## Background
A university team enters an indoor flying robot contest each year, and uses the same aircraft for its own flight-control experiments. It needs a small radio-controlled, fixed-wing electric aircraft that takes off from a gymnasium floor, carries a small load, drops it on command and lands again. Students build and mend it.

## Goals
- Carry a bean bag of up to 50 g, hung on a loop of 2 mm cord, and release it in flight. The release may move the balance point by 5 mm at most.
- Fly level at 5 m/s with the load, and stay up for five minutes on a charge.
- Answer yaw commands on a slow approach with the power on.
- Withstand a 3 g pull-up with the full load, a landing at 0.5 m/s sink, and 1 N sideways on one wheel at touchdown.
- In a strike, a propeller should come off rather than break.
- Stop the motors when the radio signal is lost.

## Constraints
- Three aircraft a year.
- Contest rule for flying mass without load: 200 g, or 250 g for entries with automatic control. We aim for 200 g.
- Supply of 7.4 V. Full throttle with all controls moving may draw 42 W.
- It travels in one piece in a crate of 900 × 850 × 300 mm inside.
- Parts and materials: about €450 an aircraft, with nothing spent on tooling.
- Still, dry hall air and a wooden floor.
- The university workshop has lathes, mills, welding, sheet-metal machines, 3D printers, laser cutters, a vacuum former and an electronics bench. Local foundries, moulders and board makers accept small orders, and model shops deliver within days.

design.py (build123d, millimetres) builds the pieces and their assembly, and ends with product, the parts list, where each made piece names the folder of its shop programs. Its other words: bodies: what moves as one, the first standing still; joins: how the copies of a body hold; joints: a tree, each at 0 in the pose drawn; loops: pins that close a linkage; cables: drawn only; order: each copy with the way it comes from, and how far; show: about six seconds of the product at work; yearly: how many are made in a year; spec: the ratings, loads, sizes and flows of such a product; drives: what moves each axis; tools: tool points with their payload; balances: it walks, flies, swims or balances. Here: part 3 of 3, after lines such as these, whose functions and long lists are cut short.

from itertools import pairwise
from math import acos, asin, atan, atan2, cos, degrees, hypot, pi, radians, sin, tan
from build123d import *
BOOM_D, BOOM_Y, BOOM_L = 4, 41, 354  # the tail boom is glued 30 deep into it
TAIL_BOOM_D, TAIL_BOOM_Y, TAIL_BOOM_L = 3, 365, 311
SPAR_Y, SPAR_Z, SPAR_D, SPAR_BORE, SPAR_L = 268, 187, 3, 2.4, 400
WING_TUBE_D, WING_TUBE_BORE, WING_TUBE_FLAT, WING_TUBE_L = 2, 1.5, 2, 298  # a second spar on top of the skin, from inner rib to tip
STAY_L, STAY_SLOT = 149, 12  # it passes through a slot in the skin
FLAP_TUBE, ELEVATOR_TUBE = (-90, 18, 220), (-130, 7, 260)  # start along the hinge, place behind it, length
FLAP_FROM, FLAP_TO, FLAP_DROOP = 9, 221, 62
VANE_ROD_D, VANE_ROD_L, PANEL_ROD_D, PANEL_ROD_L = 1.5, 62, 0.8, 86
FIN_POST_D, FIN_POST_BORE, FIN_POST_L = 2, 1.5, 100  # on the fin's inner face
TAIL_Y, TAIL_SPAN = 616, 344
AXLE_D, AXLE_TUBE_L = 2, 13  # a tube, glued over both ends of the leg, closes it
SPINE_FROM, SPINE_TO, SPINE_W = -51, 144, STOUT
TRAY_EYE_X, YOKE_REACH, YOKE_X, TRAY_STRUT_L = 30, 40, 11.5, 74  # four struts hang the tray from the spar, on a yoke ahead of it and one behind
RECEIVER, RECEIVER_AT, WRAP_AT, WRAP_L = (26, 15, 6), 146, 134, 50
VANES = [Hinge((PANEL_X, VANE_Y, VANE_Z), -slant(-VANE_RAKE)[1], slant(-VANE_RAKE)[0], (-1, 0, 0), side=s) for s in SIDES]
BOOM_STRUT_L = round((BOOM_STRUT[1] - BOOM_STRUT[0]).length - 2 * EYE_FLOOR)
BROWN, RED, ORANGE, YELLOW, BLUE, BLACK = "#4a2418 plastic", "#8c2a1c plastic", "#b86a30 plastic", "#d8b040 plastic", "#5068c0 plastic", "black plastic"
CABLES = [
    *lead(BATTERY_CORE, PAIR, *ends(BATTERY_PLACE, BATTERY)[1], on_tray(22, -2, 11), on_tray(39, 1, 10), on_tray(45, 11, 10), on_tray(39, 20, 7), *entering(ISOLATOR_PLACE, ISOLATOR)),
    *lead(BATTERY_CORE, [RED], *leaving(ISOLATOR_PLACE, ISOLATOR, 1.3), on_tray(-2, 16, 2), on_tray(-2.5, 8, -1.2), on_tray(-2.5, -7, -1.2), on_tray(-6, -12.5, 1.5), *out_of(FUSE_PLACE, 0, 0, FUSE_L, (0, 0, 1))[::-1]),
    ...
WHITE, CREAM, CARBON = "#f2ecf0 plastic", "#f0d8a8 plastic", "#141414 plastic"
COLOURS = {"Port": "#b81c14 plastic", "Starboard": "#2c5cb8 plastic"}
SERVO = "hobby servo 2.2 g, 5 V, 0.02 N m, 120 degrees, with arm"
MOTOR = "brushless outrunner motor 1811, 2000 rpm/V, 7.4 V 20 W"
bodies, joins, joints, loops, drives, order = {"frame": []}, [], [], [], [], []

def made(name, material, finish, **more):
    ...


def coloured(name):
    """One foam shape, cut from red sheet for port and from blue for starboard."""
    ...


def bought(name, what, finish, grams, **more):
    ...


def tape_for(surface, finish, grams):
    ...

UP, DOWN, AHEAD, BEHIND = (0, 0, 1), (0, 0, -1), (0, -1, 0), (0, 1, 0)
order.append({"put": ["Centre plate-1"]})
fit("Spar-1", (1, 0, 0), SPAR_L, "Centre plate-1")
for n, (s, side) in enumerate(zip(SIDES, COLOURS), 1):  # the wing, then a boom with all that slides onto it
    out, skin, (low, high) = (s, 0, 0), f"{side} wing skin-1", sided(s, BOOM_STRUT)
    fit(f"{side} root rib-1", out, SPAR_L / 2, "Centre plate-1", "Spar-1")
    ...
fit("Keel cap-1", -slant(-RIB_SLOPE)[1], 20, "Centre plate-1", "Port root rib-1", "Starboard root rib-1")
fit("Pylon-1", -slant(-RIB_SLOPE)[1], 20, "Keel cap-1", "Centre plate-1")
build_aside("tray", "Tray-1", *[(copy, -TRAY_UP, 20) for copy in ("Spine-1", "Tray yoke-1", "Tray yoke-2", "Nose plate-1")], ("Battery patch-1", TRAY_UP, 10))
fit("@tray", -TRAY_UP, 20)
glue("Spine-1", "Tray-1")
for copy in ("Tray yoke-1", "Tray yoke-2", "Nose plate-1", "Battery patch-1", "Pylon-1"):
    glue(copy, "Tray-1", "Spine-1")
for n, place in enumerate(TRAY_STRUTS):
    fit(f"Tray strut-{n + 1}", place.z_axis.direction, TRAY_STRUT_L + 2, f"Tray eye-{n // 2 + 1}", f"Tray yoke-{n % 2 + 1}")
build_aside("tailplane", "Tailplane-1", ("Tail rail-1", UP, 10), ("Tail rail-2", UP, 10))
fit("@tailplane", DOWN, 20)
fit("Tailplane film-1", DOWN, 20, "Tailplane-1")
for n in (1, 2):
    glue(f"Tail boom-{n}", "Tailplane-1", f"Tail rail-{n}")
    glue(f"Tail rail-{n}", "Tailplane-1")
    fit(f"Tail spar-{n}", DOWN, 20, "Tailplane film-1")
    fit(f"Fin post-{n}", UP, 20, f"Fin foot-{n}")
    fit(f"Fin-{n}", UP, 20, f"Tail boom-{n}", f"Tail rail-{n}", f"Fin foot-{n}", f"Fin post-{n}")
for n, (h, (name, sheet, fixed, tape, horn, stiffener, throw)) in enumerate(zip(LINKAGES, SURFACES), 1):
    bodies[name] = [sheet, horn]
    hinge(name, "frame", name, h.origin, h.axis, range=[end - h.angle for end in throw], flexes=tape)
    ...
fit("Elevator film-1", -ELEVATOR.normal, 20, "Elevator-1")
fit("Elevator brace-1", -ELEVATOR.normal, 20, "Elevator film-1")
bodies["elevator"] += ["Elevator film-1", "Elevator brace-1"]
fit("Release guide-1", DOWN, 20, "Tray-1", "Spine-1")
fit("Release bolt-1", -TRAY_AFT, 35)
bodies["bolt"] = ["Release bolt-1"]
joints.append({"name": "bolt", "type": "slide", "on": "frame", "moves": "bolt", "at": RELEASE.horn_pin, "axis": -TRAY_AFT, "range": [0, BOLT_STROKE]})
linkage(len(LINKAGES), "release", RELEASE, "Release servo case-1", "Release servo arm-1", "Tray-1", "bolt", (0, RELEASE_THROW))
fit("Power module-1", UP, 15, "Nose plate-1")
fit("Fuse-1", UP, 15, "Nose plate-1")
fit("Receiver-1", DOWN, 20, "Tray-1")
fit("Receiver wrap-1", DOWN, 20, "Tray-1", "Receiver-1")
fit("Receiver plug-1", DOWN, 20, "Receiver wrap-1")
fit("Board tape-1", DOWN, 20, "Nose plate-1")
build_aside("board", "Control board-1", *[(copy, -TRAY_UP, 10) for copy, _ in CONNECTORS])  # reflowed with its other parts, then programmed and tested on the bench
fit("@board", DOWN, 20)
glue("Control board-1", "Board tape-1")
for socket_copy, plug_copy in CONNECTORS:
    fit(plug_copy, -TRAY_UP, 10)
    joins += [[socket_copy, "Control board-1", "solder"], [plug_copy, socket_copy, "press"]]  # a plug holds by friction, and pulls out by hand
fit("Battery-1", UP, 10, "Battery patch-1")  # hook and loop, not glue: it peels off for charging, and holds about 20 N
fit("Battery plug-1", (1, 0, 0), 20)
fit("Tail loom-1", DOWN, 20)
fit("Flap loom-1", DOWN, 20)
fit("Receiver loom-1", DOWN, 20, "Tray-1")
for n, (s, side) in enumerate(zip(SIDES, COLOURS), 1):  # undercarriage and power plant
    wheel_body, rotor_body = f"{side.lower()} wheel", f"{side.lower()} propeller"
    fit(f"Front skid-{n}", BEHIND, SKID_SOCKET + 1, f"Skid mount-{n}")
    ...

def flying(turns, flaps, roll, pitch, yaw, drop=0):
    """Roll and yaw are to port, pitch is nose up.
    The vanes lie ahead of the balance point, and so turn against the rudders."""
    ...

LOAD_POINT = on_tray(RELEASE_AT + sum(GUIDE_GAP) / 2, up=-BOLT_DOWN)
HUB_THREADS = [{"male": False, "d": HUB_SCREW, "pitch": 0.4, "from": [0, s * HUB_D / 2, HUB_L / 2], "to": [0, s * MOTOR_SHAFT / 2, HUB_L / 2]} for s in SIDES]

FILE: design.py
product = {
    "name": "Twin-boom indoor flying robot",
    "yearly": 3,
    "pieces": {
        **made("Centre plate", "foam", COLOURS["Port"]),
        **{k: v for side, colour in COLOURS.items() for part in ("wing skin", "wing tip") for k, v in made(f"{side} {part}", "foam", colour).items()},
        **{k: v for part in ("root rib", "inner rib", "boom rib", "outer rib", "tip rib", "flap", "aileron", "vane") for k, v in coloured(part).items()},
        **{k: v for part in ("Front post", "Rear post", "Front panel", "Fin", "Rudder", "Tail rail", "Pylon") for k, v in made(part, "foam", WHITE).items()},
        **{k: v for part in ("Tailplane", "Elevator", "Tray", "Nose plate") for k, v in made(part, "foam", CREAM).items()},
        **made("Keel cap", "spruce", "spruce"),
        **made("Panel rib", "spruce", "spruce"),
        **made("Elevator brace", "card", "card"),
        **made("Horn", "ABS", WHITE),
        **made("Flap horn", "ABS", WHITE),
        **made("Release bolt", "ABS", WHITE),
        **made("Pushrod", "stainless steel 304", "stainless steel"),
        **made("Leg", "spring steel", "blackened steel", flexible=True),
        **made("Front skid", "spring steel", "blackened steel"),
        **made("Rear skid", "spring steel", "blackened steel"),
        **made("Motor mount", "PA12", WHITE),
        **made("Port leg mount", "PA12", WHITE),
        **made("Starboard leg mount", "PA12", WHITE),
        **made("Skid mount", "PA12", CREAM),
        **made("Tray yoke", "PA12", CREAM),
        **{k: v for part in ("Boom eye", "Spar eye", "Tray eye", "Fin foot", "Release guide") for k, v in made(part, "PA12", BLACK).items()},
        **made("Wheel", "PA12", "#2030a0 plastic"),
        **made("Propeller hub", "aluminium 6061-T6", "aluminium", threads=HUB_THREADS),
        **made("Control board", "FR4", "green"),
        **bought("Boom", f"carbon tube 4 x 3, {BOOM_L} long", CARBON, 3.0),
        **bought("Tail boom", f"carbon tube 3 x 2.4, {TAIL_BOOM_L} long", CARBON, 1.2),
        **bought("Spar", f"carbon tube 3 x 2.4, {SPAR_L} long", CARBON, 1.55),
        **bought("Spine", f"square carbon tube 3 x 3, {SPINE_TO - SPINE_FROM} long", CARBON, 1.8),
        **bought("Tail spar", f"carbon tube 1.5 x 1, {TAIL_SPAN} long", CARBON, 0.52),
        **bought("Flap tube", f"carbon tube 2 x 1.5, {FLAP_TUBE[2]} long", CARBON, 0.47),
        **bought("Elevator tube", f"carbon tube 2 x 1.5, {ELEVATOR_TUBE[2]} long", CARBON, 0.55),
        **bought("Wing tube", f"carbon tube 2 x 1.5, {WING_TUBE_L} long", CARBON, 0.64),
        **bought("Fin post", f"carbon tube 2 x 1.5, {FIN_POST_L} long", CARBON, 0.21),
        **bought("Stay", f"carbon tube 1.5 x 1, {STAY_L} long", CARBON, 0.22),
        **bought("Boom strut", f"carbon tube 1.5 x 1, {BOOM_STRUT_L} long", CARBON, 0.09),
        **bought("Tray strut", f"carbon tube 1.5 x 1, {TRAY_STRUT_L} long", CARBON, 0.11),
        **bought("Panel tube", f"carbon tube 1.5 x 1, {PANEL_ROD_L} long", CARBON, 0.13),
        **bought("Axle", f"aluminium tube 2 x 1.1, {AXLE_TUBE_L} long", "aluminium", 0.08),
        **bought("Axle collar", "push-on nylon collar for a 2 mm shaft", BLACK, 0.007, material="PA6"),
        **bought("Rod keeper", "push-on silicone keeper for 0.8 mm wire", WHITE, 0.004, material="silicone"),
        **bought("Tailplane film", "covering film 20 g/m2, cut for the tailplane", CREAM, 0.39, material="PET"),
        **bought("Elevator film", "covering film 20 g/m2, cut for the elevator", CREAM, 0.31, material="PET"),
        **bought("Vane rod", f"carbon tube 1.5 x 1, {VANE_ROD_L} long", CARBON, 0.09),
        **bought("Panel rod", f"carbon rod 0.8, {PANEL_ROD_L} long", CARBON, 0.07),
        **bought("Boom sleeve", "adhesive-lined shrink sleeve, 20 long", BLACK, 0.2),
        **tape_for("Vane", "clear", 0.1),
        **tape_for("Rudder", WHITE, 0.1),
        **tape_for("Elevator", CREAM, 0.4),
        **{k: v for side, colour in COLOURS.items() for part, grams in (("flap", 0.3), ("aileron", 0.2)) for k, v in tape_for(f"{side} {part}", colour, grams).items()},
        **{k: v for part, colour, grams in (("Boom", YELLOW, 0.07), ("Phase", YELLOW, 0.04), ("Tail", BLACK, 0.12), ("Flap", BLACK, 0.07), ("Receiver", BLACK, 0.07))
           for k, v in bought(f"{part} loom", f"shrink sleeve 6.4, cut for the {part.lower()} leads", colour, grams).items()},
        **bought("Servo case", SERVO, "#e4d4b8 plastic", 2.0),
        **bought("Servo arm", SERVO, WHITE, 0.2),
        **bought("Release servo case", SERVO, BLACK, 2.0),
        **bought("Release servo arm", SERVO, BLACK, 0.2),
        **bought("Motor stator", MOTOR, "brass", 5.2),
        **bought("Motor rotor", MOTOR, "gold", 2.0),
        **bought("Motor can", MOTOR, "chrome", 2.8),
        "Motor screw": {"bought": "TAPPING 2.2x6.5"},
        "Hub screw": {"bought": "ISO7045 M2x6"},
        **bought("Propeller", "propeller 5 x 3 inch", "#585058 plastic", 1.4, material="PP"),
        **bought("Propeller ring", "O-ring 15 x 1.5, stretched", "black rubber", 0.1, material="rubber"),
        "Tyre": {"bought": "ORING 16x3"},
        **bought("Speed controller", "brushless speed controller 7.4 V 6 A, with low-voltage cut-off", BLACK, 4),
        **bought("Battery", "lithium-polymer battery 2S 7.4 V 300 mAh 45C, with 10 A protection board and thermistor", "#202028 plastic", 20),
        **bought("Battery plug", "keyed two-pole battery plug and socket, 10 A", BLACK, 0.8),
        **bought("Battery patch", "self-adhesive hook-and-loop patch", BLACK, 0.9),
        **bought("Fuse", "axial fuse 10 A fast, 2.8 x 7.1, sleeved", "#d8b040 plastic", 0.3),
        **bought("Receiver", "2.4 GHz radio receiver, 5 V, serial output at 115200 baud, not inverted", BLACK, 2),
        **bought("Receiver wrap", f"white adhesive tape {WRAP_L} wide", "#b4acc0 plastic", 0.2, material="PET", flexible=True),
        **bought("Receiver plug", "keyed three-pole plug and socket", BLACK, 0.5),
        **bought("Power module", "power distribution module with 5 V 3 A converter", BLACK, 3),
        **bought("Board tape", "double-sided foam tape", WHITE, 0.2, material="foam"),
        **bought("Socket", "JST BM03B-SRSS-TB socket", "#b8a060 plastic", 0.08),
        **bought("Plug", "JST SHR-03V-S-B plug", "#403820 plastic", 0.05),
        **bought("Power socket", "JST BM06B-SRSS-TB socket", "#b8a060 plastic", 0.14),
        **bought("Power plug", "JST SHR-06V-S-B plug", "#d8b040 plastic", 0.08),
    },
    "bodies": bodies,
    "joins": joins,
    "joints": joints,
    "loops": loops,
    "drives": drives,
    "tools": [{"on": "Release guide-1", "at": LOAD_POINT, "payload_kg": 0.05}],
    "balances": True,
    "cables": CABLES,
    "order": order,
    "show": [
        {"move": flying(3, 0, 0, 0, 0), "seconds": 1, "steady": True},
        {"move": flying(6, 0, 24, 12, 24), "seconds": 1, "steady": True},
        {"move": flying(10, 0, -24, 12, -24), "seconds": 1.3, "steady": True},
        {"move": flying(13, FLAP_DROOP, 0, -20, 0), "seconds": 1, "steady": True},
        {"move": flying(15, FLAP_DROOP, 0, -20, 0, drop=1), "seconds": 0.7, "steady": True},
        {"move": flying(18, 20, 0, 24, 0), "seconds": 1, "steady": True},
    ],
    "spec": {
        "grams": 193,
        "volts": 7.4,
        "watts": 42,
        "loads": [  # the payload in a 3 g pull-up, a landing at 0.5 m/s, full thrust, a stalled servo
            {"on": "Release bolt-1", "newtons": 1.5, "way": DOWN, "at": LOAD_POINT},
            {"on": "Wheel-1", "newtons": 2.7, "way": UP},
            {"on": "Front skid-1", "newtons": 1, "way": UP},
            {"on": "Propeller-1", "newtons": 1.2, "way": AHEAD},
            {"on": "Horn-1", "newtons": 3, "way": VANES[0].aft, "at": VANES[0].horn_pin},
        ],
    },
}
